Subject: 10 m link cable for 40G switch ports

We supply cabling to data centres and want our own 40G QSFP+ active optical cable: 10 m of fibre (within 0.3 m) with a transceiver plug fixed at each end. Copper of that length is too thick for our customers' trays, so keep the cable under 4 mm across. We expect to sell 50,000 a year. It is a mid-priced product.

Each plug must fit QSFP+ cages to SFF-8436 and SFF-8661. The section is 18.35 x 8.5 mm and may grow only from 52.4 mm behind the tip. The cage's stop needs a recess at least 10.6 mm wide and 1.2 mm deep, ending 4.2 mm behind the tip. The cage's two side flaps hold the plug 29.6 mm behind that stop face. The edge card is 16.4 x 1.0 mm, 2.5 mm past the stop face and 2.25 mm from the label face, with 38 contacts at 0.8 mm pitch. The host's connector begins 2.9 mm before the stop face; keep the housing out of it as the standard shows.

Ports sit at 19 mm pitch, in stacked rows. A technician must swap a cable from the front, without tools, with the host running and the neighbours plugged in. Nothing rigid may reach more than 80 mm beyond the point where the section may grow.

A snagged cable must hold 90 N, the latch faces 125 N, and whatever the technician pulls 80 N. Insertion may take 40 N, removal 30 N. The whole cable should weigh under 200 g.

Each end gets 3.3 V and may use 2.5 W. The case runs from 0 to 70 °C in dry, forced air, with the host's heat sink resting on one face. Class A radio emission limits apply.

We assemble and test electronics and fibre in house. Our suppliers cast, mould, machine, stamp, extrude, print, plate and cut to order.

## Design

**What the port leaves free**

The standard fixes the front 52.4 mm of each plug: its section, card, stop and latch positions. My freedom lies inside that box, in the head behind it, and in how a hand reaches it. I measure lengths from the cage's stop face and heights from the heat sink face.

Three load cases matter. A snagged cable pulls 90 N, which must pass from cable to housing to cage flaps and never through the fibres. The latch faces must take 125 N. The handle must take 80 N; I size it for 90 N. Heat is the fourth duty: up to 2.5 W must leave a closed box, mostly through the face under the host's heat sink.

**Releasing a plug between two others**

Neighbouring plugs stand 19 - 18.35 = 0.65 mm apart, so no finger reaches their sides. A swinging wire bail on the head is cheap, but a loop long enough for a finger, say 20 mm, sweeps 20 mm up or down as it turns, where the next row's cables hang. I choose a flexible tab that is pulled straight back. It ends 69.4 mm beyond the section limit, and 71.9 mm when pulled. It is 18.6 mm wide, which leaves 0.4 mm between tabs.

The tab pulls a steel slider with an arm in each side of the housing. At rest each cage flap drops into a valley 1.1 mm deep, behind a shoulder of the housing. A cable pull therefore loads shoulder and flap, not the slider. When the tab is pulled, a ramp at the arm's tip moves back under the flap. It rises 1.15 mm in 2.6 mm, or 24 degrees, and lifts the flap to within 0.1 mm of the housing's side. A bevel 0.4 mm deep on the shoulder takes it the rest of the way.

Stop ears on the arms run in slots 4.1 mm long. The ears are 1.6 mm long, so the stroke is 2.5 mm. Two springs return the slider. With 0.3 mm wire, a mean diameter of 1.5 mm and 17 coils, each has 70,000 x 0.3⁴ / (8 x 1.5³ x 17) = 1.24 N/mm. They are pressed 1.3 mm at rest and 3.8 mm pulled, so the pair gives 3.2 N and 9.4 N.

**Turning the light into the fibres**

Lasers on a board shine square to it, but the fibres must leave along it. One way is to stand the lasers on edge, facing the fibres. Then the 10 Gb/s tracks and the heat path must both turn a corner within the 4.45 mm between board and floor. I leave the dies flat and turn the light in a moulded lens block. A 45 degree face reflects it totally, since the critical angle at an index of 1.64 is asin(1/1.64) = 37.6 degrees.

The fibres could be glued straight into that block. But then 10 m of cable hangs on the alignment bench, and a bad engine scraps it. A bought MT ferrule lets engine and cable be built apart. It sits on two posts of the block, and a spring clip presses it home. One post is round. The other is relieved to a diamond, so that a small error of pitch doesn't jam it.

Eight fibres, four each way, fit a 3.0 mm jacket with aramid yarn.

**A housing that is also latch, heat path and shield**

The housing needs pockets 1.6 mm deep in its sides, raised pads for heat, a seat for the cable and thick bosses for screws. Folded sheet has one thickness and would need added pieces for most of these. Milled aluminium would be lighter, but 200,000 halves a year with side pockets is a great deal of machine time. Zinc die casting gives all of it in two pieces, a base and a cover. Copper and nickel plating keeps the seams conducting.

If one ledge of the base took the whole 125 N, over 0.7 x 1.6 mm, it would see 112 MPa. Zinc bears that: in compression it yields near 400 MPa, and near 300 MPa at 70 °C.

The cover hooks under two catches at the nose and takes two M1.6 screws behind, so no screw needs room beside the card. Both halves end 3.1 mm before the stop face, clear of the host's connector. Only the card, a wing of the base and a tongue of the cover go further. The tongue passes the card's edge by 0.7 mm and shields it.

**Getting the heat out**

The dies face the heat sink side. Copper lands beside them press on two pads, each 11 x 2 mm and 0.4 mm thick when squeezed. At 3 W/mK the pair has 0.0004 / (3 x 44e-6) = 3.0 K/W. Even if all 2.5 W went that way, the pads would add about 8 K. A third pad behind the dies leads some heat into the cover.

**Keeping the pull off the glass**

Yarn and jacket are crimped on a zinc anchor, whose flange sits in a slot of both shells. The wall behind it is 0.8 mm thick round a 4.5 mm hole, so 90 N shears it at 90 / (π x 4.5 x 0.8) = 8 MPa at most. Bending from the slot's floor, 0.85 mm outside the hole, is worse: about 6 x 90 x 0.85 / (2 x 7.8 x 0.8²) = 46 MPa. The fibres are potted in the anchor's end and run slack to the ferrule. A slotted boot, 35 mm long outside the housing, spreads the bend.

**Making 100,000 plugs**

- Shells and anchor: zinc die casting. The shells' side pockets need slides, and deep rooms need draft.
- Slider and clip: progressive dies, so each has one thickness.
- Return springs: coiled from stainless wire.
- Circuit board: FR4, etched, plated and routed.
- Crimp ring: drawn from soft brass.
- Tab: TPU, moulded through holes in the slider's tails.
- Boot: TPE, with slots that open along the mould's pull.
- Lens block: clear PPSU, with a slide for the face that carries posts and lenses.
- Pads and label: cut from sheet with steel-rule dies.
- Bought: screws, ferrules and their boots, epoxy, cable and ties.

**Building it from the base up**

Solder the board, bond the dies, then align the lens block with the lasers lit and glue it. Thread the cable parts on, fit and polish the ferrule, pot the fibres, crimp the ring and push on the boot. Seat the ferrule and snap on its clip.

Stick the land pads in the base. Lower the slider behind it and push it 7.3 mm forward into its grooves. Lay in board and cable end together, then the springs and the thermal pad. Tuck the cover under the catches, swing it shut and drive the screws. Add the label, finish the other end, then program, test, coil and tie.

**Check against the brief**

- Section, stop and latch positions: met. 18.35 x 8.5 mm; recess 11 x 1.5 mm, for at least 10.6 x 1.2 mm; shoulders at 29.6 mm. The ramps stay inside the width.
- Card: met in outline and position, 16.4 x 1.0 mm, 2.5 mm past the stop face and 2.25 mm from the label face. The 38 contacts at 0.8 mm pitch aren't in the model yet; they belong to the board layout.
- Connector room: met. Shells end 3.1 mm before the stop face, and the connector begins at 2.9 mm; the tongue is 13.8 mm wide and ends 3.2 mm past it.
- Reach under 80 mm: met, 71.9 mm with the tab pulled.
- 19 mm pitch: met, 18.6 mm at the widest.
- Cable under 4 mm: met, 3.0 mm. Length within 0.3 m: set at cutting, to be tested.
- Latch 125 N: met by calculation, 112 MPa on one ledge against some 300 MPa hot.
- Cable 90 N: metal parts met by calculation, 46 MPa in the wall behind the flange and 12 MPa at the anchor's weakest groove, where hot zinc yields near 150 MPa in tension, and 25 MPa in the ring's neck if the jacket took it all, where soft brass yields above 75 MPa; the crimp's grip is to be tested.
- Handle 80 N: metal parts met by calculation at 90 N. Their tightest place is the ears' bearing on the cover, 45 / (0.6 x 0.4) = 190 MPa, within the same 300 MPa. The tab isn't shown to hold: its rails see 12 MPa, but in the tails' holes the TPU is pressed at 45 / (2 x 1.6 x 0.4) = 35 MPa. It needs a pull test when warm, and more holes if it tears.
- Insertion 40 N and removal 30 N: to be tested. Drawing the tab fully back takes 9.4 N against the springs, before friction.
- Mass under 200 g: estimated at 150 g, to be weighed.
- Power 2.5 W: I expect about 1 W at 3.3 V; to be tested, as are die temperatures at a 70 °C case.
- Swapping from the front without tools: met. Plugging in live depends on the board's soft start, to be tested.
- Emissions: to be tested. The shells rely on plated, lapped seams, with no gasket.
- Cost: not costed.

The riskiest piece is the lens block. Its posts and lenses need an optical mould that holds microns, and its focus depends on the resin's true index. The clip's force, estimated at 4.5 N, varies with small errors in length. The anchor's flange can also turn a few degrees in its slot before it stops a twist.

design.py (build123d, millimetres) builds the pieces and their assembly, and ends with product, the parts list, where each made piece names the folder of its shop programs. Its other words: bodies: what moves as one, the first standing still; joins: how the copies of a body hold; joints: a tree, each at 0 in the pose drawn; flexible: thin and springy; stops: copies that meet at the end of a range; springs: their two ends; cables: drawn only; order: each copy with the way it comes from, and how far; show: about six seconds of the product at work; set: formed after fitting; in_place: wound, tied or threaded where it sits; yearly: how many are made in a year; spec: the ratings, loads, sizes and flows of such a product; tools: tool points with their payload.

FILE: design.py
"""40G QSFP+ active optical cable: two plugs on 10 m of multimode fibre, coiled and tied."""
import math

from build123d import *

# In a plug, x runs from the stop face toward the tip, and z from the heat sink face to the label face.

# QSFP module, SFF-8436 and SFF-8661
WIDTH, HEIGHT, LENGTH = 18.35, 8.5, 72
SIDE, AXIS = WIDTH / 2, HEIGHT / 2
TIP, LATCH, SHOULDER = 4.2, -29.6, -48.2
REAR = TIP - LENGTH
STOP_W, STOP_DEPTH = 11, 1.5  # recess for the cage's stop
WALL_END = -3.1  # the host's connector begins at -2.9
CARD_W, CARD_T, CARD_EDGE, CARD_BEVEL = 16.4, 1, 2.5, 0.3
CARD_BACK, CARD_CORNER = HEIGHT - 2.25, 0.4

# Shells
WALL, EDGE_R, FIT, PLAY, CLEAR = 0.8, 0.3, 0.05, 0.1, 0.15
DRAFT, LEAN = 2.5, 0.15  # degrees in cored rooms; mm over an end face
SEAM = CARD_BACK - CARD_T
WING_T, LEAD_IN = 2.5, 0.5
TONGUE_W, TONGUE_T, TONGUE_END = 13.8, 0.65, 3.2  # it passes under the host's QSFP connector, SFF-8436
HEAD_TOP, HEAD_FOOT, HEAD_FRONT, HEAD_CHAMFER = HEIGHT + 1.5, -54, -56, 1.3
HUMP, FLANK = -2.3, 2.6  # the head on the heat sink side
DECK_X, DECK = -47, 6.25  # behind the arms the seam steps up to carry screws and springs
POST_X, POST = -66.4, 7.5
CATCH_X, CATCH_TOP, CATCH_LIP, CATCH_REACH = -5.8, 8.2, 7.7, 1  # nose catch
CATCH_T = SIDE - CARD_W / 2 - FIT  # the two catches centre the card
SKIRT = SEAM - 0.6  # beside the board the cover laps outside the base, down to here
CLAMP_X, CLAMP_HALF, CARD_HALF, POCKET_HALF = -61.8, 5.5, 7.6, 6.9
ROOM = [(WALL_END - 1, CARD_HALF), (-23.6, CARD_HALF), (-24.6, POCKET_HALF), (DECK_X + 1, POCKET_HALF), (DECK_X - 1, CLAMP_HALF),
        (CLAMP_X, CLAMP_HALF)]
LAP_X, LAP_T, RIB_X, RIB_T, RIB_FOOT = -28.3, 0.85, -37, 1.5, 2  # behind the board it laps inside, and deepens to ribs
TUCK, TILT = 1.3, 4  # the cover is tucked so far under the catches at this angle, and swung shut
RIB_BEND = DECK_X + TUCK - 0.5  # the ribs bend outward far enough ahead of the bosses to be tucked
KEY_X, NOTCH_L, NOTCH_DEPTH, NOTCH_R = -20, 2.1, 0.65, 0.5  # keys in the board's notches
PIPS, PIP_D = (-8, -17), 0.5  # crush pips clamp the board
LEAD_OFF_L, LEAD_OFF = 0.7, 0.4  # the cage's flap, once lifted so near the side, rides over the latch shoulder
LABEL_X, LABEL_L, LABEL_W, LABEL_T, LABEL_R, LABEL_SINK = -26.2, 29.4, 16.4, 0.1, 0.8, 0.15

# Screws, ISO 7046 M1.6 x 6
SCREW_X, SCREW_Y = -50, 7.2
SCREW_D, SCREW_PITCH, SCREW_L, SCREW_HEAD, SCREW_RIM = 1.6, 0.35, 6, 3, 0.2
SINK_D, SINK_DEPTH, CLEAR_D = 3.2, 0.3, 1.8
TAP_DRILL, TAP_DEPTH, DRILL_DEPTH = 1.25, 4.5, 5.1

# Latch slider
STRIP, BEND_R, BRIDGE_R, STROKE = 0.4, 0.4, 0.6, 2.5
ARM_H, ARM_END, FINGER_H, TAIL_END, TAIL_SET = 5, LATCH - 0.4, 1.5, -77, 0.55
ARM_Y, GROOVE_Y = SIDE - STRIP / 2, SIDE - STRIP - PLAY
ARM_LOW, ARM_TOP = AXIS - ARM_H / 2, AXIS + ARM_H / 2
# The cage's flap falls into the valley. A ramp of 24 degrees lifts it out, and still slopes under it at full stroke
VALLEY_X, VALLEY, RAMP_X, RAMP_L = -36.5, 1.1, LATCH + PLAY, 2.6
CURL_L, CURL = 1, 0.6  # past the crest the finger turns inward, and leads into the cage
FINGER_END = RAMP_X + RAMP_L + CURL_L
TANG_X, TANG_L, TANG_H = -31.4, 2.4, 0.8  # it runs behind a lip of the cover, which keeps the arm in its groove
BRIDGE_X, BRIDGE_Z = -60.8, HUMP + STRIP / 2
FEED_IN = BRIDGE_X - REAR + 3 * PLAY  # the slider is lowered behind the base and pushed in so far
EAR_X, EAR_L, EAR_H = -51.2, 1.6, 1
HOOK_X, HOOK_W, RELIEF_W, RELIEF_Z = -56, 1.2, 0.6, 5.7
KEY_HOLE, KEY_HOLES = 1.6, (-72, -75)  # the tab is moulded through these
ARM_PATH = [(TAIL_END, ARM_Y - TAIL_SET), (REAR - 1.5, ARM_Y - TAIL_SET), (REAR - 0.5, ARM_Y), (VALLEY_X, ARM_Y),
            (VALLEY_X + 2, ARM_Y - VALLEY), (RAMP_X, ARM_Y - VALLEY), (RAMP_X + RAMP_L, ARM_Y + FIT), (FINGER_END, ARM_Y - CURL)]
BRIDGE_PATH = [(0, BRIDGE_Z), (ARM_Y - FLANK, BRIDGE_Z), (ARM_Y, BRIDGE_Z + FLANK), (ARM_Y, ARM_LOW)]

# Return springs, sunk in pockets of the base: together 3.2 N at rest and 9.4 N pulled
SPRING_D, SPRING_WIRE, SPRING_COILS, SPRING_FREE, SPRING_Y = 1.8, 0.3, 17, 10.5, 7.05
SPRING_L, SPRING_Z = HOOK_X - HOOK_W - POST_X, DECK - SPRING_D / 2 - PLAY
# Each hook reaches over the pocket's wall and down across the whole end of its spring
HOOK_PATH = [(ARM_Y, RELIEF_Z), (ARM_Y, ARM_TOP), (SPRING_Y, ARM_TOP), (SPRING_Y, SPRING_Z - SPRING_D / 2 + FIT)]

# Pull tab. Its x runs from its front face, its z from its underside
TAB_AT, TAB_END, TAB_HALF, TAB_DRAFT = Vector(REAR - 1.3, 0, 0.8), -48.5, 9.3, 1
RAIL_T, RAIL_H, GRIP_H, PAD_T, LIP_H, LIP_W = 1.7, 2.2, 6.6, 1.2, 0.3, 1.2
GRIP_END, RAIL_START, RAIL_END, WINDOW_END, WINDOW_R = -12.5, -16.5, -29.5, -34.2, 6.5
WAIST_X, WAIST_HALF, END_HALF = -41.5, 6, 7.8
TAB_PARTING, TAB_SHUT = AXIS - TAB_AT.Z, 4  # below the tails' middle the front face leans with the mould's shut-off

# Cable end
CABLE_D = 3
FLANGE_X, FLANGE_T, FLANGE_W, FLANGE_H = -64.3, 1.4, 7.8, 5.6  # anchor
SPIGOT_D, SPIGOT_L, COLLAR_L, SPIGOT_BORE, ANCHOR_MOUTH = 4.4, 6.5, 1.4, 2.5, 3.1
CRUSH_W, CRUSH = 0.5, 0.04  # ribs in the shells' saddles clamp and earth the anchor
CONE_L, NIPPLE_D, NIPPLE_L, NIPPLE_BORE = 1, 2.5, 3.5, 1.2  # the jacket is pushed over the nipple
SPIGOT_END = FLANGE_X - SPIGOT_L
JACKET_X = SPIGOT_END - CONE_L
POTTING = [(JACKET_X - NIPPLE_L, NIPPLE_BORE / 2), (JACKET_X + CONE_L / 2, NIPPLE_BORE / 2 + FIT)]
ANCHOR_BORE = [*POTTING, (SPIGOT_END + CONE_L, SPIGOT_BORE / 2), (FLANGE_X + FLANGE_T + COLLAR_L, ANCHOR_MOUTH / 2)]
RING_X, RING_T, NECK_BORE = -65.8, 0.35, 2.9  # the ring's neck squeezes the jacket's wall from 0.35 to 0.2 on the nipple
RING_R, RING_L = SPIGOT_D / 2 + RING_T, RING_X - SPIGOT_END
BEADS, BEAD_PITCH, BEAD_R, BEAD_DEPTH = 3, 1.5, 0.6, 0.15  # its barrel crimps the yarn into the anchor's grooves
BEAD_Y = SPIGOT_D / 2 - BEAD_DEPTH + BEAD_R
BOOT_D, BOOT_TIP_D, BOOT_WAIST, BOOT_END = 6.6, 4.3, -73, -103
BOOT_X, BOOT_FLANGE_D, BOOT_FLANGE_T = -65.4, 7.8, 1.2
BOOT_BORE = [(BOOT_END, CABLE_D / 2 - PLAY), (-81, CABLE_D / 2 + 0.3), (SPIGOT_END, RING_R - 0.03), (BOOT_X, RING_R + 0.04)]
BOOT_SLOTS, SLOT_W, SLOT_WEB = (-77.5, -82.5, -87.5, -92, -96, -99.5), 0.5, 2

# Optical engine. Its z rises from the board's face that carries the dies
CARD_END, TAPER_L, TAPER_W = -27.5, 5, 2.6  # the board narrows between the latch pockets
MT_W, MT_H, MT_L, MT_PIN, MT_PINS, FIBRE_PITCH = 6.4, 2.5, 8, 0.7, 4.6, 0.25  # MT ferrule, IEC 61754-5
MT_FLANGE_W, MT_FLANGE_H, MT_FLANGE_L, MT_PLAY = 7, 3, 2, 0.005
MT_BOOT_W, MT_BOOT_H, MT_BOOT_IN, MT_BOOT_OUT = 3.4, 1.2, 2, 1.5
FIBRE_Y = [(place - 6.5) * FIBRE_PITCH for place in (1, 2, 3, 4, 9, 10, 11, 12)]  # four receive, four transmit
BOW_X, BOW_Z = -57, 5.25  # the fibres bow at a radius of 30, and are slack by 0.2
LENS_FRONT, LENS_FACE, LENS_W, LENS_WALL = -18.5, -26.5, 9.6, 1
BEAM_X, BEAM_H, MIRROR_W, PIN_L = -24.3, 2.2, 4, 1.5
DIAMOND_W, DIAMOND_H = 0.6, 0.9  # one post is relieved to a diamond pin, which takes up error and thermal growth of the pitch
LENS_STEP, LENS_H = BEAM_X + 0.5, BEAM_H + MT_FLANGE_H / 2
LENSLET_R, LENSLET_SAG, INDEX, ARRAY_H, RECESS_W, RECESS_H = 0.3, 0.025, 1.64, 0.5, 3.4, 1  # the arrays stand on ceramic carriers
FOCUS = LENSLET_R / (INDEX - 1) + LENSLET_SAG  # from the face that carries the lenses to the arrays, or to the fibres
DIE_ROOM = ARRAY_H + FOCUS
BARB_X, BARB_L, BARB_OUT, BARB_H = -24.6, 1.4, 0.5, 1.6
# The clip's back is a leaf spring: its ends stand off the ferrule by the bow, and give so far to click over the barbs
CLIP_T, CLIP_R, CLIP_H, CLIP_END, CLIP_FOOT, CLIP_BOW = 0.12, 0.75, 3.2, BARB_X + 1.2, 2.4, 0.4
FORK_W, FORK_ROOT, YOKE_W, YOKE_END = MT_BOOT_W + 2 * CLEAR, -MT_BOOT_H / 2 - CLEAR, 7.6, -4  # the clip's back is a fork round the boot
CLIP_X, CLIP_Y = LENS_FACE - MT_L - CLIP_T / 2, LENS_W / 2 + CLIP_T / 2 + FIT
CLIP_PATH = [(CLIP_X, 0), (CLIP_X, CLIP_FOOT), (CLIP_X - CLIP_BOW, CLIP_Y), (CLIP_END, CLIP_Y)]
CLIP_WINDOW = (BARB_X - BARB_L - 2 * PLAY, BARB_X, -BARB_H / 2 - FIT, BARB_H / 2 + FIT)

# Heat goes from lands beside the dies through two thin pads into the heat sink face, and from behind the dies into the cover
LAND_X, LAND_Y, LAND_L, LAND_W, LAND_PAD_T, LAND_GAP = -17.5, 6.35, 11, 2, 0.5, 0.4
THERMAL_X, THERMAL_L, THERMAL_W, THERMAL_R, THERMAL_T, THERMAL_GAP = -22.5, 6, 9, 0.8, 1.5, 1.2

# Coil. Stations round it: angle, radius, half the strands' pitch, how far the floor layer spreads outward
COIL_CENTRE = (-118, 82)
STATIONS = [(3, 68.5, 1.55, 0), (30, 68, 2.2, 0), (60, 63.5, 2.8, 0), (90, 62, 3, 0), (120, 65.5, 2.9, 0), (145, 68.3, 2.05, 0),
            (168, 67.5, 1.55, 0), (195, 63, 1.65, 3), (220, 58.5, 1.8, 9), (245, 56.5, 1.9, 11), (270, 58, 2.2, 8.5),
            (300, 63.5, 2.5, 6), (330, 67.5, 2, 2)]
TIED = (0, 6)  # the stations that carry a tie; between them each strand passes to its next place
PLACES = [(4, 3), (5, 2), (4, 1), (3, 0), (1, 0), (-1, 0), (-3, 0), (-4, 1), (-2, 1), (0, 1), (2, 1), (3, 2), (1, 2), (-1, 2),
          (-3, 2), (-5, 2), (-4, 3), (-3, 4), (-2, 3), (0, 3), (-1, 4), (0, 5), (1, 4), (2, 3), (3, 4)]  # column and layer of each turn
LEAD_OUT = [(-138, 7.3, 11), (-121, 6.5, 13.8), (-102, 10.5, 13.5), (-81, 19, 12), (-55.5, 44, 13.2)]
LEAD_BACK = [(-182, 65, 16.2), (-166, 41, 16), (-146, 22, 14.5), (-130, 9.5, 10.3), (-116, 2, 9.7)]
TIE_W, TIE_T, TIE_LIFT = 2.4, 1, 1.55
PLUG_PITCH, FAR_PLUG, FAR_TURN = 2.3, (-243.5, 63), 151


def span(u0, u1, v0, v1, radius=0, mode=Mode.ADD):
    """A rectangle between limits, in the open sketch."""
    with Locations(((u0 + u1) / 2, (v0 + v1) / 2)):
        if radius:
            RectangleRounded(u1 - u0, v1 - v0, radius, mode=mode)
        else:
            Rectangle(u1 - u0, v1 - v0, mode=mode)


def outline(*points):
    """A polygon through points as they stand, in the open sketch."""
    add(Face(Wire.make_polygon(points)))


def round_corners(sketch, *corners):
    """Rounds a sketch's corners, each given by its x and radius."""
    for x, radius in corners:
        fillet(sketch.vertices().filter_by_position(Axis.X, x - FIT, x + FIT), radius)


def mirrored(half):
    return [*half, *((u, -v) for u, v in reversed(half))]


def room(half, z0, z1, radius=0.9, floor_radius=0.4):
    """A cored room: its half outline at z0, drafted toward its floor at z1."""
    with BuildPart() as core:
        with BuildSketch(Plane.XY.offset(z0)) as plan:
            outline(*mirrored(half))
            fillet(plan.vertices(), radius)
        extrude(amount=z1 - z0, dir=(0, 0, 1))
        draft(core.faces().sort_by(Axis.Z)[1:-1], Plane.XY.offset(z0), math.copysign(DRAFT, z1 - z0))
        if floor_radius:
            fillet(core.faces().sort_by(Axis.Z)[0 if z1 < z0 else -1].edges(), floor_radius)
    return core.part


def head_room(half, z0, z1):
    """Cores the head out."""
    return room([(HEAD_FRONT, half), (CLAMP_X + WALL, half)], z0, z1)


def strip(path, plane, thickness, radius):
    """The section of a strip that is bent along its middle line."""
    with BuildSketch(plane) as section:
        with BuildLine():
            FilletPolyline(*path, radius=radius + thickness / 2)
        trace(line_width=thickness)
    return section.sketch


def seam(gap=0, lift=0):
    """The line where the shells meet, from the nose back to the rear posts, over which the cover stays clear."""
    return [(WALL_END, SEAM), (DECK_X + gap, SEAM), (DECK_X + gap, DECK), (POST_X + gap, DECK), (POST_X + gap, POST + lift)]


def catch(gap):
    """The undercut back of the base's nose catch, from the seam up. Its slope bears on the cover's toe with no gap."""
    x, lip = CATCH_X - gap, CATCH_LIP + gap
    return [(x + CATCH_REACH, SEAM), (x + CATCH_REACH, lip - CATCH_REACH), (x, lip)]


def card_plan(gap=0):
    """Half the board's outline, without its notches."""
    half = CARD_W / 2 + gap
    return [(CARD_EDGE, half - CARD_CORNER), (CARD_EDGE - CARD_CORNER, half), (CARD_END + TAPER_L - gap, half), (CARD_END - gap, half - TAPER_W)]


def latch_ways():
    """What both shells leave free on one side: the arm's groove and the latch pocket."""
    with BuildPart() as ways:
        with BuildSketch(Plane.XY.offset(ARM_LOW - PLAY)):
            span(REAR, LATCH, -SIDE, -GROOVE_Y)
            span(VALLEY_X - FEED_IN - 0.5, LATCH, -SIDE, VALLEY - GROOVE_Y)
            outline((LATCH, -SIDE), (LATCH + LEAD_OFF_L, -SIDE), (LATCH, LEAD_OFF - SIDE))
        extrude(amount=ARM_H + 2 * PLAY)
    return ways.part


def cable_seat(side):
    """Half of the seat, above or below the axis: a slot for each flange between saddles; the rear one squeezes the boot."""
    flanges = (FLANGE_X, FLANGE_T, FLANGE_W, FLANGE_H), (BOOT_X - BOOT_FLANGE_T, BOOT_FLANGE_T, BOOT_FLANGE_D, BOOT_FLANGE_D)
    corner = 0.6
    with BuildPart() as seat:
        for back, thick, wide, high in flanges:
            half = wide / 2 + corner
            add(room([(back + thick + CLEAR, half), (back - CLEAR, half)], AXIS, AXIS + side * (high / 2 + EDGE_R), corner, EDGE_R))
        for x0, x1, d in ((REAR, BOOT_X - corner, BOOT_D - 2 * PLAY), (BOOT_X - corner, CLAMP_X + corner, SPIGOT_D + 2 * FIT)):
            with BuildSketch(Plane.YZ.offset(x0)), Locations((0, AXIS)):
                Circle(d / 2)
            extrude(amount=x1 - x0)
        for x0, x1 in ((BOOT_X + CLEAR, FLANGE_X - CLEAR), (FLANGE_X + FLANGE_T + CLEAR, CLAMP_X - CLEAR)):
            with BuildSketch(Plane.XY.offset(AXIS + side * (SPIGOT_D / 2 - CRUSH))):
                span(x0, x1, -CRUSH_W / 2, CRUSH_W / 2)
            extrude(amount=side * CLEAR, mode=Mode.SUBTRACT)
    return seat.part


def make_base_shell(tapped=True):
    step, step_flank, bore = HUMP + STRIP + PLAY, FLANK - 2 * PLAY, SPRING_D / 2 + PLAY
    with BuildPart() as base:
        with BuildSketch(Plane.XZ):
            outline((REAR, LEAD_IN), (REAR + LEAN, HUMP), (HEAD_FOOT, HUMP), (SHOULDER, 0), (TIP - LEAD_IN, 0), (TIP, LEAD_IN),
                    (TIP, WING_T), (WALL_END, WING_T), *seam(), (REAR + LEAN, POST))
        extrude(amount=SIDE)
        # The hump has sloping flanks, and a step for the slider's bridge
        with BuildSketch(Plane.YZ.offset(REAR)):
            outline((-SIDE, HUMP), (FLANK - SIDE, HUMP), (FLANK - SIDE + HUMP, 0), (-SIDE, 0))
        extrude(amount=SHOULDER - REAR, mode=Mode.SUBTRACT)
        with BuildSketch(Plane.YZ.offset(REAR)):
            outline((0, HUMP), (0, step), (step_flank - GROOVE_Y, step), (-GROOVE_Y, step + step_flank), (-GROOVE_Y, POST),
                    (-SIDE, POST), (-SIDE, HUMP))
        extrude(amount=BRIDGE_X + PLAY - REAR, mode=Mode.SUBTRACT)
        fillet(base.edges().filter_by(Axis.X).group_by(Axis.Y)[0].sort_by(Axis.Z)[0], 2 * PLAY)
        add(latch_ways(), mode=Mode.SUBTRACT)
        # Slot through the latch shoulder for the arm's finger
        with BuildSketch(Plane.XZ.offset(SIDE)):
            span(LATCH, FINGER_END + 2 * PLAY, HEIGHT - SEAM, SEAM)
        extrude(amount=GROOVE_Y - VALLEY - SIDE, mode=Mode.SUBTRACT)
        # The spring's pocket, as deep as the spring
        with BuildSketch(Plane.YZ.offset(POST_X)):
            with Locations((-SPRING_Y, SPRING_Z)):
                Circle(bore)
            span(-SPRING_Y - bore, -SPRING_Y + bore, SPRING_Z, DECK)
        extrude(amount=HOOK_X + 3 * PLAY - POST_X, mode=Mode.SUBTRACT)
        # The board's key, the rebate for the cover's skirt, and the nose catch that holds the cover down
        with BuildSketch(Plane.XY.offset(SEAM)), Locations((KEY_X, -CARD_W / 2)):
            RectangleRounded(NOTCH_L - 2 * FIT, 2 * (NOTCH_DEPTH - FIT), NOTCH_R - FIT)
        extrude(amount=CARD_T - PLAY)
        with BuildSketch(Plane.XZ.offset(SIDE)):
            span(FINGER_END, CATCH_X + CATCH_REACH, SKIRT, CARD_BACK)
        extrude(amount=-CATCH_T, mode=Mode.SUBTRACT)
        with BuildSketch(Plane.XZ.offset(SIDE)):
            outline((WALL_END, SEAM), (WALL_END, CATCH_TOP), (CATCH_X, CATCH_TOP), *catch(0)[::-1])
        extrude(amount=-CATCH_T)
        mirror(about=Plane.XZ)
        # Rooms with a pedestal under each land pad, the notch for the cover's block, and the cable's seat
        front, back, inner = LAND_X + LAND_L / 2 + FIT, LAND_X - LAND_L / 2 - FIT, LAND_Y - LAND_W / 2
        add(room([ROOM[0], (front, CARD_HALF), (front, inner), (back, inner), *ROOM[2:]], POST, WALL), mode=Mode.SUBTRACT)
        add(room(ROOM, POST, SEAM - LAND_GAP, floor_radius=0), mode=Mode.SUBTRACT)
        add(head_room(CLAMP_HALF - WALL, WALL, step + WALL), mode=Mode.SUBTRACT)
        add(room([(CLAMP_X + 2, CLAMP_HALF), (REAR - 2, CLAMP_HALF)], POST, AXIS, floor_radius=0), mode=Mode.SUBTRACT)
        add(cable_seat(-1), mode=Mode.SUBTRACT)
        # The nose wall stands clear of the board's tracks
        with BuildSketch(Plane.XY.offset(SEAM)):
            span(WALL_END - 2, WALL_END, WALL - CARD_W / 2, CARD_W / 2 - WALL)
        extrude(amount=-2 * PLAY, mode=Mode.SUBTRACT)
        # The cage's stop meets the end of this recess
        with BuildSketch():
            span(0, 2 * TIP, -STOP_W / 2, STOP_W / 2, EDGE_R)
        extrude(amount=STOP_DEPTH, mode=Mode.SUBTRACT)
        if tapped:
            with Locations((SCREW_X, 0, DECK)), GridLocations(0, 2 * SCREW_Y, 1, 2):
                Hole(SCREW_D / 2, TAP_DEPTH)
                Hole(TAP_DRILL / 2, DRILL_DEPTH)
    return base.part


def cover_lap():
    """What the cover sinks into the base: a lap along the latch pockets, ribs that carry a side pull past the screws, and the cable's block."""
    wide, narrow, block = POCKET_HALF - PLAY, CLAMP_HALF - PLAY, AXIS + FIT
    with BuildPart() as lap:
        add(room([(LAP_X, wide), (RIB_BEND + 2, wide), (RIB_BEND, narrow), (REAR, narrow)], POST + FIT, RIB_FOOT, EDGE_R, floor_radius=0))
        with BuildSketch(Plane.XZ):
            outline((LAP_X, HEIGHT), (LAP_X, block), (RIB_X, block), (DECK_X, RIB_FOOT), (HEAD_FRONT, RIB_FOOT), (CLAMP_X + 1.2, block),
                    (REAR, block), (REAR, HEIGHT))
        extrude(amount=SIDE, both=True, mode=Mode.INTERSECT)
    return lap.part

def make_cover_shell():
    roof, under = HEIGHT - WALL, HEIGHT - TONGUE_T
    with BuildPart() as cover:
        with BuildSketch(Plane.XZ):
            outline((REAR, POST + FIT), *seam(CLEAR, FIT)[::-1], (WALL_END, under), (TONGUE_END, under), (TONGUE_END, HEIGHT),
                    (HEAD_FOOT, HEIGHT), (HEAD_FRONT, HEAD_TOP), (REAR + HEAD_CHAMFER, HEAD_TOP), (REAR, HEAD_TOP - HEAD_CHAMFER))
        extrude(amount=SIDE)
        fillet(cover.edges().filter_by(Axis.X).group_by(Axis.Y)[0].filter_by_position(Axis.Z, HEIGHT, HEAD_TOP), EDGE_R)
        # The tongue shields the card's edge; beside it the cover ends at the nose wall, clear of the host's connector
        with BuildSketch():
            span(WALL_END, TONGUE_END, -SIDE, -TONGUE_W / 2)
        extrude(amount=HEIGHT, mode=Mode.SUBTRACT)
        # Skirt in the base's rebate, with a bevel along the seam; its front end is eased for swinging shut
        toe = CATCH_X + CATCH_REACH - PLAY
        with BuildSketch(Plane.XZ.offset(SIDE)):
            outline((FINGER_END + 4 * PLAY, SEAM), (FINGER_END + 4 * PLAY, SKIRT), (CATCH_X, SKIRT), (toe, SKIRT + PLAY), (toe, SEAM))
        extrude(amount=PLAY - CATCH_T)
        with BuildSketch(Plane.YZ.offset(FINGER_END)):
            outline((-SIDE, SKIRT), (EDGE_R - SIDE, SKIRT), (-SIDE, SKIRT + EDGE_R))
        extrude(amount=toe - FINGER_END, mode=Mode.SUBTRACT)
        # Toe under the base's catch
        with BuildSketch(Plane.XZ.offset(SIDE)):
            outline(*catch(PLAY), (CATCH_X - PLAY, HEIGHT), (TIP, HEIGHT), (TIP, SEAM))
        extrude(amount=-CATCH_T - PLAY, mode=Mode.SUBTRACT)
        add(latch_ways(), mode=Mode.SUBTRACT)
        # The ear's slot ends the slider's stroke both ways; the hook runs behind it
        with BuildSketch(Plane.XZ.offset(SIDE)):
            span(EAR_X - EAR_L - STROKE, EAR_X, ARM_TOP, ARM_TOP + EAR_H + PLAY)
        extrude(amount=GROOVE_Y - SIDE, mode=Mode.SUBTRACT)
        with BuildSketch(Plane.XZ.offset(SIDE)):
            span(HOOK_X - HOOK_W - STROKE - 2 * PLAY, HOOK_X + 2 * PLAY, DECK, ARM_TOP + STRIP / 2 + PLAY)
        extrude(amount=SPRING_Y - STRIP - SIDE, mode=Mode.SUBTRACT)
        # The tang's slot, with a lead-in on its lip
        inner, outer, mouth = VALLEY - GROOVE_Y, VALLEY - SIDE - PLAY, ARM_TOP + PLAY
        with BuildSketch(Plane.YZ.offset(TANG_X + 3 * PLAY)):
            outline((inner, mouth), (inner, mouth + TANG_H), (outer, mouth + TANG_H), (outer, mouth + EDGE_R), (outer - EDGE_R, mouth))
        extrude(amount=-TANG_L - STROKE - 6 * PLAY, mode=Mode.SUBTRACT)
        mirror(about=Plane.XZ)
        # Lap, ribs and block, and the rooms between them
        add(cover_lap())
        add(room([*ROOM[:3], (LAP_X, POCKET_HALF)], SEAM, roof), mode=Mode.SUBTRACT)
        add(room([(LAP_X + 2, POCKET_HALF - LAP_T), (RIB_BEND + 3.5, POCKET_HALF - LAP_T), (RIB_BEND + 0.5, CLAMP_HALF - RIB_T),
                  (CLAMP_X, CLAMP_HALF - RIB_T)], RIB_FOOT, roof), mode=Mode.SUBTRACT)
        add(head_room(CLAMP_HALF - RIB_T - WALL, roof, HEAD_TOP - WALL), mode=Mode.SUBTRACT)
        add(cable_seat(1), mode=Mode.SUBTRACT)
        # Room for the thickest board, with pips that clamp it on the base's ledges; the nose wall clears its tracks
        with BuildSketch(Plane.XY.offset(SEAM)):
            outline(*mirrored(card_plan(CLEAR)))
        extrude(amount=CARD_T + PLAY, mode=Mode.SUBTRACT)
        with BuildSketch(Plane.XY.offset(CARD_BACK)), Locations(*[(x, 0) for x in PIPS]), GridLocations(0, CARD_HALF + CARD_W / 2, 1, 2):
            Circle(PIP_D / 2)
        extrude(amount=PLAY)
        with BuildSketch(Plane.XY.offset(CARD_BACK)):
            span(toe, TIP, -SIDE, SIDE)
        extrude(amount=2 * PLAY, mode=Mode.SUBTRACT)
        # Pedestal on the thermal pad
        with BuildSketch(Plane.XY.offset(roof)), Locations((THERMAL_X, 0)):
            RectangleRounded(THERMAL_L + 1, THERMAL_W + 1, THERMAL_R)
        extrude(amount=CARD_BACK + THERMAL_GAP - roof)
        # Label recess and sunk screw seats
        with BuildSketch(Plane.XY.offset(HEIGHT)), Locations((LABEL_X, 0)):
            RectangleRounded(LABEL_L + 4 * PLAY, LABEL_W + 4 * PLAY, LABEL_R + 2 * PLAY)
        extrude(amount=-LABEL_SINK, mode=Mode.SUBTRACT)
        with Locations((SCREW_X, 0, HEIGHT - SINK_DEPTH)), GridLocations(0, 2 * SCREW_Y, 1, 2):
            CounterSinkHole(CLEAR_D / 2, SCREW_HEAD / 2, HEIGHT - DECK, 90)
            Cylinder(SINK_D / 2, SINK_DEPTH, align=(Align.CENTER, Align.CENTER, Align.MIN), mode=Mode.SUBTRACT)
    return cover.part


def arm_outline():
    """One arm from the side: tail, the hook's reliefs, stop ear, tang and finger."""
    hook, ear, tang = (HOOK_X - HOOK_W - RELIEF_W, HOOK_X + RELIEF_W), (EAR_X - EAR_L, EAR_X), (TANG_X - TANG_L, TANG_X)
    finger = FINGER_H / 2
    return [(TAIL_END, ARM_LOW), (TAIL_END, ARM_TOP),
            (hook[0], ARM_TOP), (hook[0], RELIEF_Z), (hook[1], RELIEF_Z), (hook[1], ARM_TOP),
            (ear[0], ARM_TOP), (ear[0], ARM_TOP + EAR_H), (ear[1], ARM_TOP + EAR_H), (ear[1], ARM_TOP),
            (tang[0], ARM_TOP), (tang[0], ARM_TOP + TANG_H), (tang[1], ARM_TOP + TANG_H), (tang[1], ARM_TOP),
            (ARM_END, ARM_TOP - 1), (ARM_END, AXIS + finger), (FINGER_END, AXIS + finger),
            (FINGER_END, AXIS - finger), (ARM_END, AXIS - finger), (ARM_END, ARM_LOW + 1), (TANG_X, ARM_LOW)]


def make_latch_slider():
    with BuildPart() as slider:
        extrude(strip(ARM_PATH, Plane.XY, STRIP, BEND_R), amount=HEIGHT, dir=(0, 0, 1))
        with BuildSketch(Plane.XZ) as side:
            outline(*arm_outline())
            fillet(side.vertices(), STRIP / 2)
            with Locations(*[(x, AXIS) for x in KEY_HOLES]):
                Circle(KEY_HOLE / 2, mode=Mode.SUBTRACT)
        extrude(amount=SIDE, dir=(0, 1, 0), mode=Mode.INTERSECT)
        extrude(strip(HOOK_PATH, Plane.YZ.offset(HOOK_X), STRIP, BEND_R), amount=HOOK_W, dir=(-1, 0, 0))
        extrude(strip(BRIDGE_PATH, Plane.YZ.offset(REAR), STRIP, BRIDGE_R), amount=BRIDGE_X - REAR, dir=(1, 0, 0))
        mirror(about=Plane.XZ)
    return slider.part


def make_pull_tab(with_insert_room=True):
    inner, pad, lip = TAB_HALF - RAIL_T, WINDOW_END + 1, TAB_END + LIP_W
    foot = -TAB_PARTING * math.tan(math.radians(TAB_SHUT))
    with BuildPart() as tab:
        # Two rails round the boot, and a waisted finger pad
        with BuildSketch() as plan:
            outline(*mirrored([(1, TAB_HALF), (RAIL_END, TAB_HALF), (WAIST_X, WAIST_HALF), (TAB_END, END_HALF)]))
            round_corners(plan, (RAIL_END, 15), (WAIST_X, 12), (TAB_END, 1.2))
            span(WINDOW_END, 2 * WINDOW_R, -inner, inner, WINDOW_R, Mode.SUBTRACT)
        extrude(amount=GRIP_H + 1, dir=(0, 0, 1), taper=TAB_DRAFT)
        # Tall grips fall to the slim rails and the flat pad, which ends in a lip
        with BuildSketch(Plane.XZ) as side:
            outline((foot, 0), (0, TAB_PARTING), (-LEAN, GRIP_H), (GRIP_END, GRIP_H), (RAIL_START, RAIL_H), (RAIL_END, RAIL_H), (pad, PAD_T),
                    (lip + 1, PAD_T), (lip, PAD_T + LIP_H), (TAB_END - 1, PAD_T + LIP_H), (TAB_END - 1, 0))
            round_corners(side, (GRIP_END, 2), (RAIL_START, 7), (RAIL_END, 10), (pad, 10), (lip + 1, 1), (lip, 1))
        extrude(amount=TAB_HALF + 1, both=True, mode=Mode.INTERSECT)
        upper = tab.edges().filter_by(lambda edge: edge.bounding_box().min.Z > PAD_T - PLAY)
        fillet(upper.filter_by_position(Axis.X, TAB_END, -2 * LEAN).filter_by(
            lambda edge: edge.bounding_box().size.X > FIT or edge.center().X < TAB_END + LEAN), EDGE_R)
        if with_insert_room:
            add(Pos(-TAB_AT) * make_latch_slider(), mode=Mode.SUBTRACT)
    return tab.part


def make_return_spring():
    with BuildPart() as spring:
        with BuildSketch():
            Circle(SPRING_D / 2)
            Circle(SPRING_D / 2 - SPRING_WIRE, mode=Mode.SUBTRACT)
        extrude(amount=SPRING_L)
    return spring.part


def make_screw():
    """From the top of its cone, with a cross recess."""
    head, shank, tip = SCREW_HEAD / 2, SCREW_D / 2, SCREW_RIM - SCREW_L
    with BuildPart() as screw:
        with BuildSketch(Plane.XZ):
            outline((0, SCREW_RIM), (head, SCREW_RIM), (head, 0), (shank, shank - head), (shank, tip + 0.2), (shank - 0.2, tip), (0, tip))
        revolve(axis=Axis.Z)
        for plane in (Plane.XZ, Plane.YZ):
            with BuildSketch(plane):
                outline((-0.9, SCREW_RIM), (-0.3, -0.7), (0.3, -0.7), (0.9, SCREW_RIM))
            extrude(amount=0.2, both=True, mode=Mode.SUBTRACT)
    return screw.part


def make_label():
    with BuildPart() as label:
        with BuildSketch():
            RectangleRounded(LABEL_L, LABEL_W, LABEL_R)
        extrude(amount=LABEL_T)
    return label.part


def make_thermal_pad(length=THERMAL_L, width=THERMAL_W, thickness=THERMAL_T):
    with BuildPart() as pad:
        with BuildSketch():
            RectangleRounded(length, width, THERMAL_R)
        extrude(amount=thickness)
    return pad.part


def make_land_pad():
    return make_thermal_pad(LAND_L, LAND_W, LAND_PAD_T)


def card_outline():
    """With a notch for the base's key in each side."""
    with BuildSketch() as card:
        outline(*mirrored(card_plan()))
        with Locations((KEY_X, 0)), GridLocations(0, CARD_W, 1, 2):
            RectangleRounded(NOTCH_L, 2 * NOTCH_DEPTH, NOTCH_R, mode=Mode.SUBTRACT)
    return card.sketch


def make_circuit_board():
    with BuildPart() as board:
        extrude(card_outline(), amount=CARD_T, dir=(0, 0, 1))
        chamfer(board.edges().filter_by(Axis.Y).group_by(Axis.X)[-1], CARD_BEVEL)
    return board.part


def make_lens_block():
    """Stands over the dies, and turns their light into the ferrule. It is set with the lasers lit, then glued."""
    roof, half, sunk = DIE_ROOM + LENS_WALL, LENS_W / 2, LENSLET_R - LENSLET_SAG
    with BuildPart() as lens:
        with BuildSketch(Plane.XZ) as side:
            outline((LENS_FACE, 0), (LENS_FRONT, 0), (LENS_FRONT, roof), (LENS_STEP, roof), (LENS_STEP, LENS_H), (LENS_FACE, LENS_H))
            round_corners(side, (LENS_STEP, EDGE_R))
        extrude(amount=half, both=True)
        add(room([(LENS_FRONT - LENS_WALL, half - LENS_WALL), (LENS_FACE + LENS_WALL, half - LENS_WALL)], 0, DIE_ROOM), mode=Mode.SUBTRACT)
        # Mirror at 45 degrees, by total reflection
        with BuildSketch(Plane.XZ):
            outline((BEAM_X + BEAM_H - roof, roof), (LENS_FRONT, roof), (LENS_FRONT, LENS_H), (BEAM_X + BEAM_H - LENS_H, LENS_H))
        extrude(amount=MIRROR_W / 2, both=True, mode=Mode.SUBTRACT)
        # Barbs for the clip
        with BuildSketch(Plane.XY.offset(BEAM_H)):
            outline(*mirrored([(BARB_X, half + BARB_OUT), (BARB_X - EDGE_R, half + BARB_OUT), (BARB_X - BARB_L, half)]))
        extrude(amount=BARB_H / 2, both=True)
        # MT guide posts, and between them a recess for the fibres' lenses; one optical insert holds them to microns
        for y in (-MT_PINS / 2, MT_PINS / 2):
            with BuildSketch(Plane.YZ.offset(LENS_FACE)), Locations((y, BEAM_H)):
                Circle((MT_PIN - MT_PLAY) / 2)
                if y > 0:
                    Polygon((DIAMOND_W / 2, 0), (0, DIAMOND_H / 2), (-DIAMOND_W / 2, 0), (0, -DIAMOND_H / 2), mode=Mode.INTERSECT)
            extrude(amount=-PIN_L)
        chamfer(lens.edges().group_by(Axis.X)[0], PLAY)
        with BuildSketch(Plane.YZ.offset(LENS_FACE)), Locations((0, BEAM_H)):
            RectangleRounded(RECESS_W, RECESS_H, EDGE_R)
        extrude(amount=FOCUS, mode=Mode.SUBTRACT)
        # A lens over each channel of the dies and one before each fibre, as spheres
        for x, z in ((BEAM_X, DIE_ROOM + sunk), (LENS_FACE + FOCUS + sunk, BEAM_H)):
            with Locations(*[(x, y, z) for y in FIBRE_Y]):
                Sphere(LENSLET_R, rotation=(90, 0, 0))
    return lens.part


def make_ferrule():
    """From its polished face backward."""
    with BuildPart() as ferrule:
        with BuildSketch(Plane.YZ):
            Rectangle(MT_W, MT_H)
        extrude(amount=-MT_L)
        with BuildSketch(Plane.YZ.offset(-MT_L)):
            Rectangle(MT_FLANGE_W, MT_FLANGE_H)
        extrude(amount=MT_FLANGE_L)
        with BuildSketch(Plane.YZ), GridLocations(MT_PINS, 0, 2, 1):
            Circle(MT_PIN / 2)
        extrude(amount=-MT_L, mode=Mode.SUBTRACT)
        with BuildSketch(Plane.YZ.offset(-MT_L)):
            Rectangle(MT_BOOT_W, MT_BOOT_H)
        extrude(amount=MT_BOOT_IN, mode=Mode.SUBTRACT)
    return ferrule.part


def make_ferrule_boot():
    """From the ferrule's back. It eases the fibres where they leave the glue."""
    with BuildPart() as boot:
        with BuildSketch(Plane.YZ.offset(MT_BOOT_IN)):
            Rectangle(MT_BOOT_W, MT_BOOT_H)
            Rectangle(2 * FIBRE_Y[-1] + FIBRE_PITCH + FIT, FIBRE_PITCH + FIT, mode=Mode.SUBTRACT)
        extrude(amount=-MT_BOOT_IN - MT_BOOT_OUT)
    return boot.part


def make_ferrule_clip():
    """About the fibres' plane. It drops over the fibres, its windows snap over the barbs, and its bowed back presses the ferrule home with 4.5 N."""
    with BuildPart() as clip:
        extrude(strip(CLIP_PATH, Plane.XY, CLIP_T, CLIP_R), amount=-YOKE_END, both=True)
        with BuildSketch(Plane.XZ):
            span(*CLIP_WINDOW, CLIP_T / 2)
        extrude(amount=-LENS_W, mode=Mode.SUBTRACT)
        mirror(about=Plane.XZ)
        with BuildSketch(Plane.YZ.offset(CLIP_X)):
            span(-LENS_W, LENS_W, -CLIP_H / 2, CLIP_H / 2)
            span(-YOKE_W / 2, YOKE_W / 2, YOKE_END, 0, CLIP_T / 2)
            span(-FORK_W / 2, FORK_W / 2, FORK_ROOT, CLIP_H, EDGE_R, Mode.SUBTRACT)
        extrude(amount=CLIP_END - CLIP_X, both=True, mode=Mode.INTERSECT)
    return clip.part


def make_cable_anchor():
    """Its flange takes the cable's pull and twist, its spigot the yarn and its nipple the jacket."""
    r, (tip, _), (front, _) = SPIGOT_D / 2, ANCHOR_BORE[0], ANCHOR_BORE[-1]
    with BuildPart() as anchor:
        with BuildSketch(Plane.YZ.offset(FLANGE_X)):
            RectangleRounded(FLANGE_W, FLANGE_H, 0.6)
        extrude(amount=FLANGE_T)
        with BuildSketch():
            outline((front, 0), (front, r), (SPIGOT_END, r), (JACKET_X, NIPPLE_D / 2 + FIT), (tip, NIPPLE_D / 2), (tip, 0))
            # Grooves bite the yarn under the ring
            with Locations((RING_X - RING_L / 2, BEAD_Y)), GridLocations(BEAD_PITCH, 0, BEADS, 1):
                Circle(BEAD_R, mode=Mode.SUBTRACT)
        revolve(axis=Axis.X)
        with BuildSketch():
            outline((tip, 0), *ANCHOR_BORE, (front, 0))
        revolve(axis=Axis.X, mode=Mode.SUBTRACT)
    return anchor.part


def make_potting():
    """Holds the fibres in the anchor's nipple, so that no pull of the cable reaches the ferrule."""
    with BuildPart() as potting:
        with BuildSketch():
            outline((POTTING[0][0], 0), *POTTING, (POTTING[1][0], 0))
        revolve(axis=Axis.X)
    return potting.part


def make_crimp_ring():
    """As crimped, its barrel on the yarn and its neck on the jacket; the yarn that lies flat under it is left out."""
    barrel, neck = RING_R - RING_T / 2, (NECK_BORE + RING_T) / 2
    with BuildPart() as ring:
        with BuildSketch():
            add(strip([(RING_X, barrel), (SPIGOT_END - RING_T, barrel), (JACKET_X - RING_T, neck + FIT), (JACKET_X - NIPPLE_L, neck)],
                      Plane.XY, RING_T, RING_T))
            with Locations((RING_X - RING_L / 2, BEAD_Y)), GridLocations(BEAD_PITCH, 0, BEADS, 1):
                Circle(BEAD_R)
                Circle(BEAD_R - RING_T, mode=Mode.SUBTRACT)
            span(BOOT_END, RING_X, 0, RING_R, mode=Mode.INTERSECT)
        revolve(axis=Axis.X)
    return ring.part

def make_boot():
    neck = BOOT_X - BOOT_FLANGE_T
    between = [(a + b) / 2 for a, b in zip(BOOT_SLOTS, BOOT_SLOTS[1:])]
    with BuildPart() as boot:
        with BuildSketch():
            outline((BOOT_X, BOOT_FLANGE_D / 2), (neck, BOOT_FLANGE_D / 2), (neck, BOOT_D / 2), (BOOT_WAIST, BOOT_D / 2),
                    (BOOT_END, BOOT_TIP_D / 2), *BOOT_BORE)
        revolve(axis=Axis.X)
        # Slots in crossed pairs let it bend
        for plane, places in ((Plane.XZ, BOOT_SLOTS), (Plane.XY, between)):
            with BuildSketch(plane), Locations(*[(x, 0) for x in places]), GridLocations(0, SLOT_WEB + BOOT_D, 1, 2):
                Rectangle(SLOT_W, BOOT_D)
            extrude(amount=BOOT_D, both=True, mode=Mode.SUBTRACT)
    return boot.part


def make_tie():
    """Drawn tight round the bundle's outer strands; x runs across the coil, y up from the floor."""
    pitch = STATIONS[TIED[0]][2]
    middle = Vector(0, TIE_LIFT + CABLE_D / 2 + 2 * nested(pitch))
    corners = [Vector(column * pitch, (layer - 2) * nested(pitch))
               for column, layer in ((0, 0), (3, 0), (5, 2), (3, 4), (0, 5), (-3, 4), (-5, 2), (-3, 0))]
    with BuildPart() as tie:
        with BuildLine():
            loop = Spline([middle + corner + corner.normalized() * (CABLE_D + TIE_T) / 2 for corner in corners], periodic=True)
        with BuildSketch(Plane(loop @ 0, x_dir=(0, 0, 1), z_dir=loop % 0)):
            RectangleRounded(TIE_W, TIE_T, EDGE_R)
        sweep()
    return tie.part


def lying(x, y, turn):
    return Pos(x, y, (TIP - LEAD_IN) * math.sin(math.radians(PLUG_PITCH))) * Rot(0, 0, turn) * Rot(0, PLUG_PITCH, 0)


def point(plug, *at):
    return list((plug * Pos(*at)).position)


def way(plug, *along):
    return list((Rot(*plug.orientation) * Pos(*along)).position)


def nested(pitch):
    """How far a layer of strands rises when it lies in the gaps of the one below."""
    return math.sqrt((CABLE_D + PLAY) ** 2 - pitch ** 2)


def strand(station, column, layer):
    """Where a strand passes a station. The layers nest, except where they cross, and above a spread floor layer."""
    angle, radius, pitch, spread = STATIONS[station]
    rise = CABLE_D if TIED[0] < station < TIED[1] else nested(pitch)
    lift = TIE_LIFT if station in TIED else CABLE_D - rise if spread and layer else 0
    out = radius + column * pitch + (0 if layer else spread)
    return Vector(*COIL_CENTRE, CABLE_D / 2 + lift + layer * rise) + Vector(out, 0).rotate(Axis.Z, angle)


def jacket():
    """The cable's points and directions, from the far plug's anchor round the coil to the near plug's."""
    coil = []
    for here, after in zip(PLACES, PLACES[1:]):
        for station in range(len(STATIONS)):
            passed = min(max(station - 1, 0) / (TIED[1] - 2), 1)
            coil.append(strand(station, *(a + (b - a) * passed for a, b in zip(here, after))))
    near, far = ([Vector(point(plug, x, 0, AXIS)) for x in (JACKET_X, BOOT_END)] for plug in PLUGS)
    path = [*far, *map(Vector, LEAD_OUT), *coil[:TIED[1] + 1 - len(STATIONS)], *map(Vector, LEAD_BACK), *near[::-1]]
    ways = [((c - b).normalized() + (b - a).normalized()).normalized() for a, b, c in zip(path, path[1:], path[2:])]
    ways = [way(PLUGS[1], -1, 0, 0)] * 2 + ways[1:-1] + [way(PLUGS[0], 1, 0, 0)] * 2
    return [["cable", list(at), list(along)] for at, along in zip(path, ways)]


def fibre(plug, y):
    """From the ferrule's boot in a slack bow to the potting, where the two ribbons of four lie on each other."""
    side, back = math.copysign(1, y), way(plug, -1, 0, 0)
    stacked, layer = y - side * 4 * FIBRE_PITCH, side * FIBRE_PITCH / 2
    return [["cable", point(plug, *at), back] for at in (
        (LENS_FACE - MT_L - MT_BOOT_OUT, y, SEAM - BEAM_H), (BOW_X, stacked, BOW_Z + layer), (POTTING[1][0], stacked, AXIS + layer))]


def tied(station):
    before, at, after = (strand(station + step, 0, 2) for step in (-1, 0, 1))
    along = (after - at).normalized() + (at - before).normalized()
    return Plane((at.X, at.Y, 0), x_dir=(along.Y, -along.X, 0), z_dir=(-along.X, -along.Y, 0)).location


def fitting(n, plug):
    """The steps that put plug n together."""
    up, down, back, pair = way(plug, 0, 0, 1), way(plug, 0, 0, -1), way(plug, -1, 0, 0), (2 * n - 1, 2 * n)
    toes = point(plug, CATCH_X, 0, CATCH_LIP)
    # The fibres already link engine and cable end, which are laid in together
    return [
        {"group": f"engine {n}", "steps": [
            {"put": [f"Circuit board-{n}"]},
            {"put": [f"Lens block-{n}"], "from": down, "travel": 10},
            {"put": [f"Ferrule-{n}"], "from": back, "travel": 12},
            {"put": [f"Ferrule boot-{n}"], "from": back, "travel": 12},
            {"put": [f"Ferrule clip-{n}"], "from": back, "travel": 15}]},
        {"group": f"cable end {n}", "steps": [
            {"put": [f"Cable anchor-{n}"]},
            {"put": [f"Potting-{n}"], "in_place": "poured"},
            {"put": [f"Crimp ring-{n}"], "from": back, "travel": 12},
            {"put": [f"Boot-{n}"], "from": back, "travel": 12}]},
        {"group": f"latch {n}", "steps": [
            {"put": [f"Latch slider-{n}"]},
            {"put": [f"Pull tab-{n}"], "from": back, "travel": 12}]},
        {"put": [f"Base shell-{n}"], "from": up, "travel": 20},
        {"put": [f"Land pad-{k}" for k in pair], "from": up, "travel": 20},
        {"put": [f"@latch {n}"], "path": [way(plug, -FEED_IN, 0, 0), way(plug, 0, 0, 20)]},
        {"put": [f"@engine {n}"], "from": up, "travel": 20},
        {"put": [f"@cable end {n}"], "from": up, "travel": 20},
        {"put": [f"Return spring-{k}" for k in pair], "from": up, "travel": 20},
        {"put": [f"Thermal pad-{n}"], "from": up, "travel": 20},
        {"put": [f"Cover shell-{n}"], "turn": {"at": toes, "axis": way(plug, 0, 1, 0), "angle": TILT},
         "path": [way(plug, -TUCK, 0, PLAY), way(plug, 0, 0, 20)]},
        {"put": [f"Screw-{k}" for k in pair], "from": up, "travel": 15},
        {"put": [f"Label-{n}"], "from": up, "travel": 10},
    ]


PLUGS = [lying(0, 0, 0), lying(*FAR_PLUG, FAR_TURN)]
ENDS = list(enumerate(PLUGS, 1))
ON_BOARD = Pos(0, 0, SEAM) * Rot(180, 0, 0)
PULL = way(PLUGS[0], -1, 0, 0)

if __name__ == "__main__":
    base, cover, screw, label = make_base_shell(), make_cover_shell(), make_screw(), make_label()
    slider, tab, spring = make_latch_slider(), make_pull_tab(), make_return_spring()
    board, lens, pad, land_pad = make_circuit_board(), make_lens_block(), make_thermal_pad(), make_land_pad()
    ferrule, ferrule_boot, clip = make_ferrule(), make_ferrule_boot(), make_ferrule_clip()
    anchor, potting, ring, boot, tie = make_cable_anchor(), make_potting(), make_crimp_ring(), make_boot(), make_tie()
    assembly = Compound(children=[
        *[plug * base for plug in PLUGS],  # Base shell
        *[plug * cover for plug in PLUGS],  # Cover shell
        *[plug * Pos(SCREW_X, y, HEIGHT - SINK_DEPTH) * screw for plug in PLUGS for y in (-SCREW_Y, SCREW_Y)],  # Screw
        *[plug * Pos(LABEL_X, 0, HEIGHT - LABEL_SINK) * label for plug in PLUGS],  # Label
        *[plug * slider for plug in PLUGS],  # Latch slider
        *[plug * Pos(TAB_AT) * tab for plug in PLUGS],  # Pull tab
        *[plug * Pos(POST_X, y, SPRING_Z) * Rot(0, 90, 0) * spring for plug in PLUGS for y in (-SPRING_Y, SPRING_Y)],  # Return spring
        *[plug * ON_BOARD * Pos(0, 0, -CARD_T) * board for plug in PLUGS],  # Circuit board
        *[plug * ON_BOARD * lens for plug in PLUGS],  # Lens block
        *[plug * ON_BOARD * Pos(LENS_FACE, 0, BEAM_H) * ferrule for plug in PLUGS],  # Ferrule
        *[plug * ON_BOARD * Pos(LENS_FACE - MT_L, 0, BEAM_H) * ferrule_boot for plug in PLUGS],  # Ferrule boot
        *[plug * ON_BOARD * Pos(0, 0, BEAM_H) * clip for plug in PLUGS],  # Ferrule clip
        *[plug * Pos(THERMAL_X, 0, CARD_BACK) * pad for plug in PLUGS],  # Thermal pad
        *[plug * Pos(LAND_X, y, SEAM - LAND_GAP) * land_pad for plug in PLUGS for y in (-LAND_Y, LAND_Y)],  # Land pad
        *[plug * Pos(0, 0, AXIS) * anchor for plug in PLUGS],  # Cable anchor
        *[plug * Pos(0, 0, AXIS) * potting for plug in PLUGS],  # Potting
        *[plug * Pos(0, 0, AXIS) * ring for plug in PLUGS],  # Crimp ring
        *[plug * Pos(0, 0, AXIS) * boot for plug in PLUGS],  # Boot
        *[tied(station) * tie for station in TIED],  # Tie
    ])

product = {
    "name": "40G QSFP+ active optical cable, 10 m",
    "yearly": 50000,
    "pieces": {
        "Base shell": {"folder": "base_shell", "material": "zinc", "finish": "nickel"},
        "Cover shell": {"folder": "cover_shell", "material": "zinc", "finish": "nickel"},
        "Label": {"folder": "label", "material": "PET", "finish": "white plastic"},
        "Latch slider": {"folder": "latch_slider", "material": "stainless steel 304", "finish": "stainless steel"},  # half-hard strip
        "Pull tab": {"folder": "pull_tab", "material": "TPU", "finish": "#cfc7b0 plastic"},  # Shore 60 D
        "Return spring": {"folder": "return_spring", "material": "stainless steel 304", "finish": "stainless steel"},
        "Circuit board": {"folder": "circuit_board", "material": "FR4", "finish": "green"},
        "Lens block": {"folder": "lens_block", "material": "PPSU", "finish": "clear"},
        "Ferrule clip": {"folder": "ferrule_clip", "material": "stainless spring steel 301", "finish": "stainless steel", "flexible": True},
        "Thermal pad": {"folder": "thermal_pad", "material": "silicone", "finish": "grey rubber"},  # soft gap filler of 3 W/mK
        "Land pad": {"folder": "land_pad", "material": "silicone", "finish": "grey rubber"},  # the same filler
        "Cable anchor": {"folder": "cable_anchor", "material": "zinc", "finish": "nickel"},
        "Crimp ring": {"folder": "crimp_ring", "material": "brass C260", "finish": "brass", "set": True},
        "Boot": {"folder": "boot", "material": "TPE", "finish": "black rubber"},
        "Screw": {"bought": "ISO 7046 M1.6x6 countersunk screw, cross recess, locking patch", "material": "stainless steel 304", "finish": "stainless steel",
                  "threads": [{"male": True, "d": SCREW_D, "pitch": SCREW_PITCH, "from": [0, 0, -1], "to": [0, 0, SCREW_RIM - SCREW_L]}]},
        "Ferrule": {"bought": "MT ferrule, 12 multimode fibres", "material": "PPS-GF40", "finish": "black plastic", "grams": 0.2},  # eight fibres are glued in and polished
        "Ferrule boot": {"bought": "MT ferrule boot for 12-fibre ribbon", "material": "rubber EPDM", "finish": "black rubber", "grams": 0.02},
        "Potting": {"bought": "epoxy resin for optical fibre", "material": "epoxy", "finish": "#c89a3c plastic", "grams": 0.01},
        "Tie": {"bought": "twist tie, plastic-coated wire", "material": "PVC", "finish": "white plastic", "grams": 0.3, "flexible": True},
    },
    "bodies": {"cable": [], **{f"slider {n}": [f"Latch slider-{n}", f"Pull tab-{n}"] for n, _ in ENDS}},
    "joins": [[f"{a}-{n}", f"{b}-{n}", how] for n, _ in ENDS for a, b, how in (
        ("Pull tab", "Latch slider", "overmould"), ("Lens block", "Circuit board", "glue"), ("Ferrule clip", "Lens block", "snap"),
        ("Thermal pad", "Circuit board", "glue"),  # the pads are self-adhesive on one face, and squeezed by a fifth
        ("Ferrule boot", "Ferrule", "glue"), ("Potting", "Cable anchor", "glue"), ("Crimp ring", "Cable anchor", "crimp"),
        ("Label", "Cover shell", "glue"))] + [[f"Land pad-{k}", f"Base shell-{n}", "glue"] for n, _ in ENDS for k in (2 * n - 1, 2 * n)],
    "joints": [{"name": f"latch {n}", "type": "slide", "on": "cable", "moves": f"slider {n}", "at": point(plug, EAR_X, 0, AXIS),
                "axis": way(plug, -1, 0, 0), "range": [0, STROKE]} for n, plug in ENDS],
    "stops": [{"joint": f"latch {n}", "at": at, "between": [f"Latch slider-{n}", f"Cover shell-{n}"]} for n, _ in ENDS for at in (0, STROKE)],
    "springs": [{"copy": f"Return spring-{2 * n - 1 + k}", "from": ["cable", point(plug, POST_X, y, SPRING_Z)],
                 "to": [f"slider {n}", point(plug, POST_X + SPRING_L, y, SPRING_Z)]}
                for n, plug in ENDS for k, y in enumerate((-SPRING_Y, SPRING_Y))],
    "cables": [{"d": CABLE_D, "finish": "#00b4c8 plastic", "through": jacket()},  # OM3, aramid yarn, halogen-free jacket
               *[{"d": FIBRE_PITCH, "finish": "#7fd4e0 plastic", "through": fibre(plug, y)} for plug in PLUGS for y in FIBRE_Y]],
    "order": [*fitting(*ENDS[0]), *fitting(*ENDS[1]), {"put": ["Tie-1", "Tie-2"], "in_place": "tied"}],
    "show": [{"move": {f"latch {n}": to for n, _ in ENDS}, "seconds": 1.5} for to in (STROKE, 0, STROKE, 0)],
    "spec": {"mates": [["Base shell-1", "QSFP module"], ["Ferrule-1", "MT ferrule"]],  # both plugs are alike
             "swap": {"pull": PULL, "grip": "Pull tab-1", "release": "latch 1", "tools": False},
             "volts": 3.3, "watts": 2.5,  # the limit for each plug, which draws 1 W
             "loads": [{"joint": "latch 1", "newtons": 90}, {"on": "Cable anchor-1", "newtons": 90, "way": PULL},
                       {"on": "Base shell-1", "newtons": 125, "way": way(PLUGS[0], 1, 0, 0), "at": point(PLUGS[0], LATCH, -ARM_Y + VALLEY / 2, ARM_LOW + 1)}]},
}
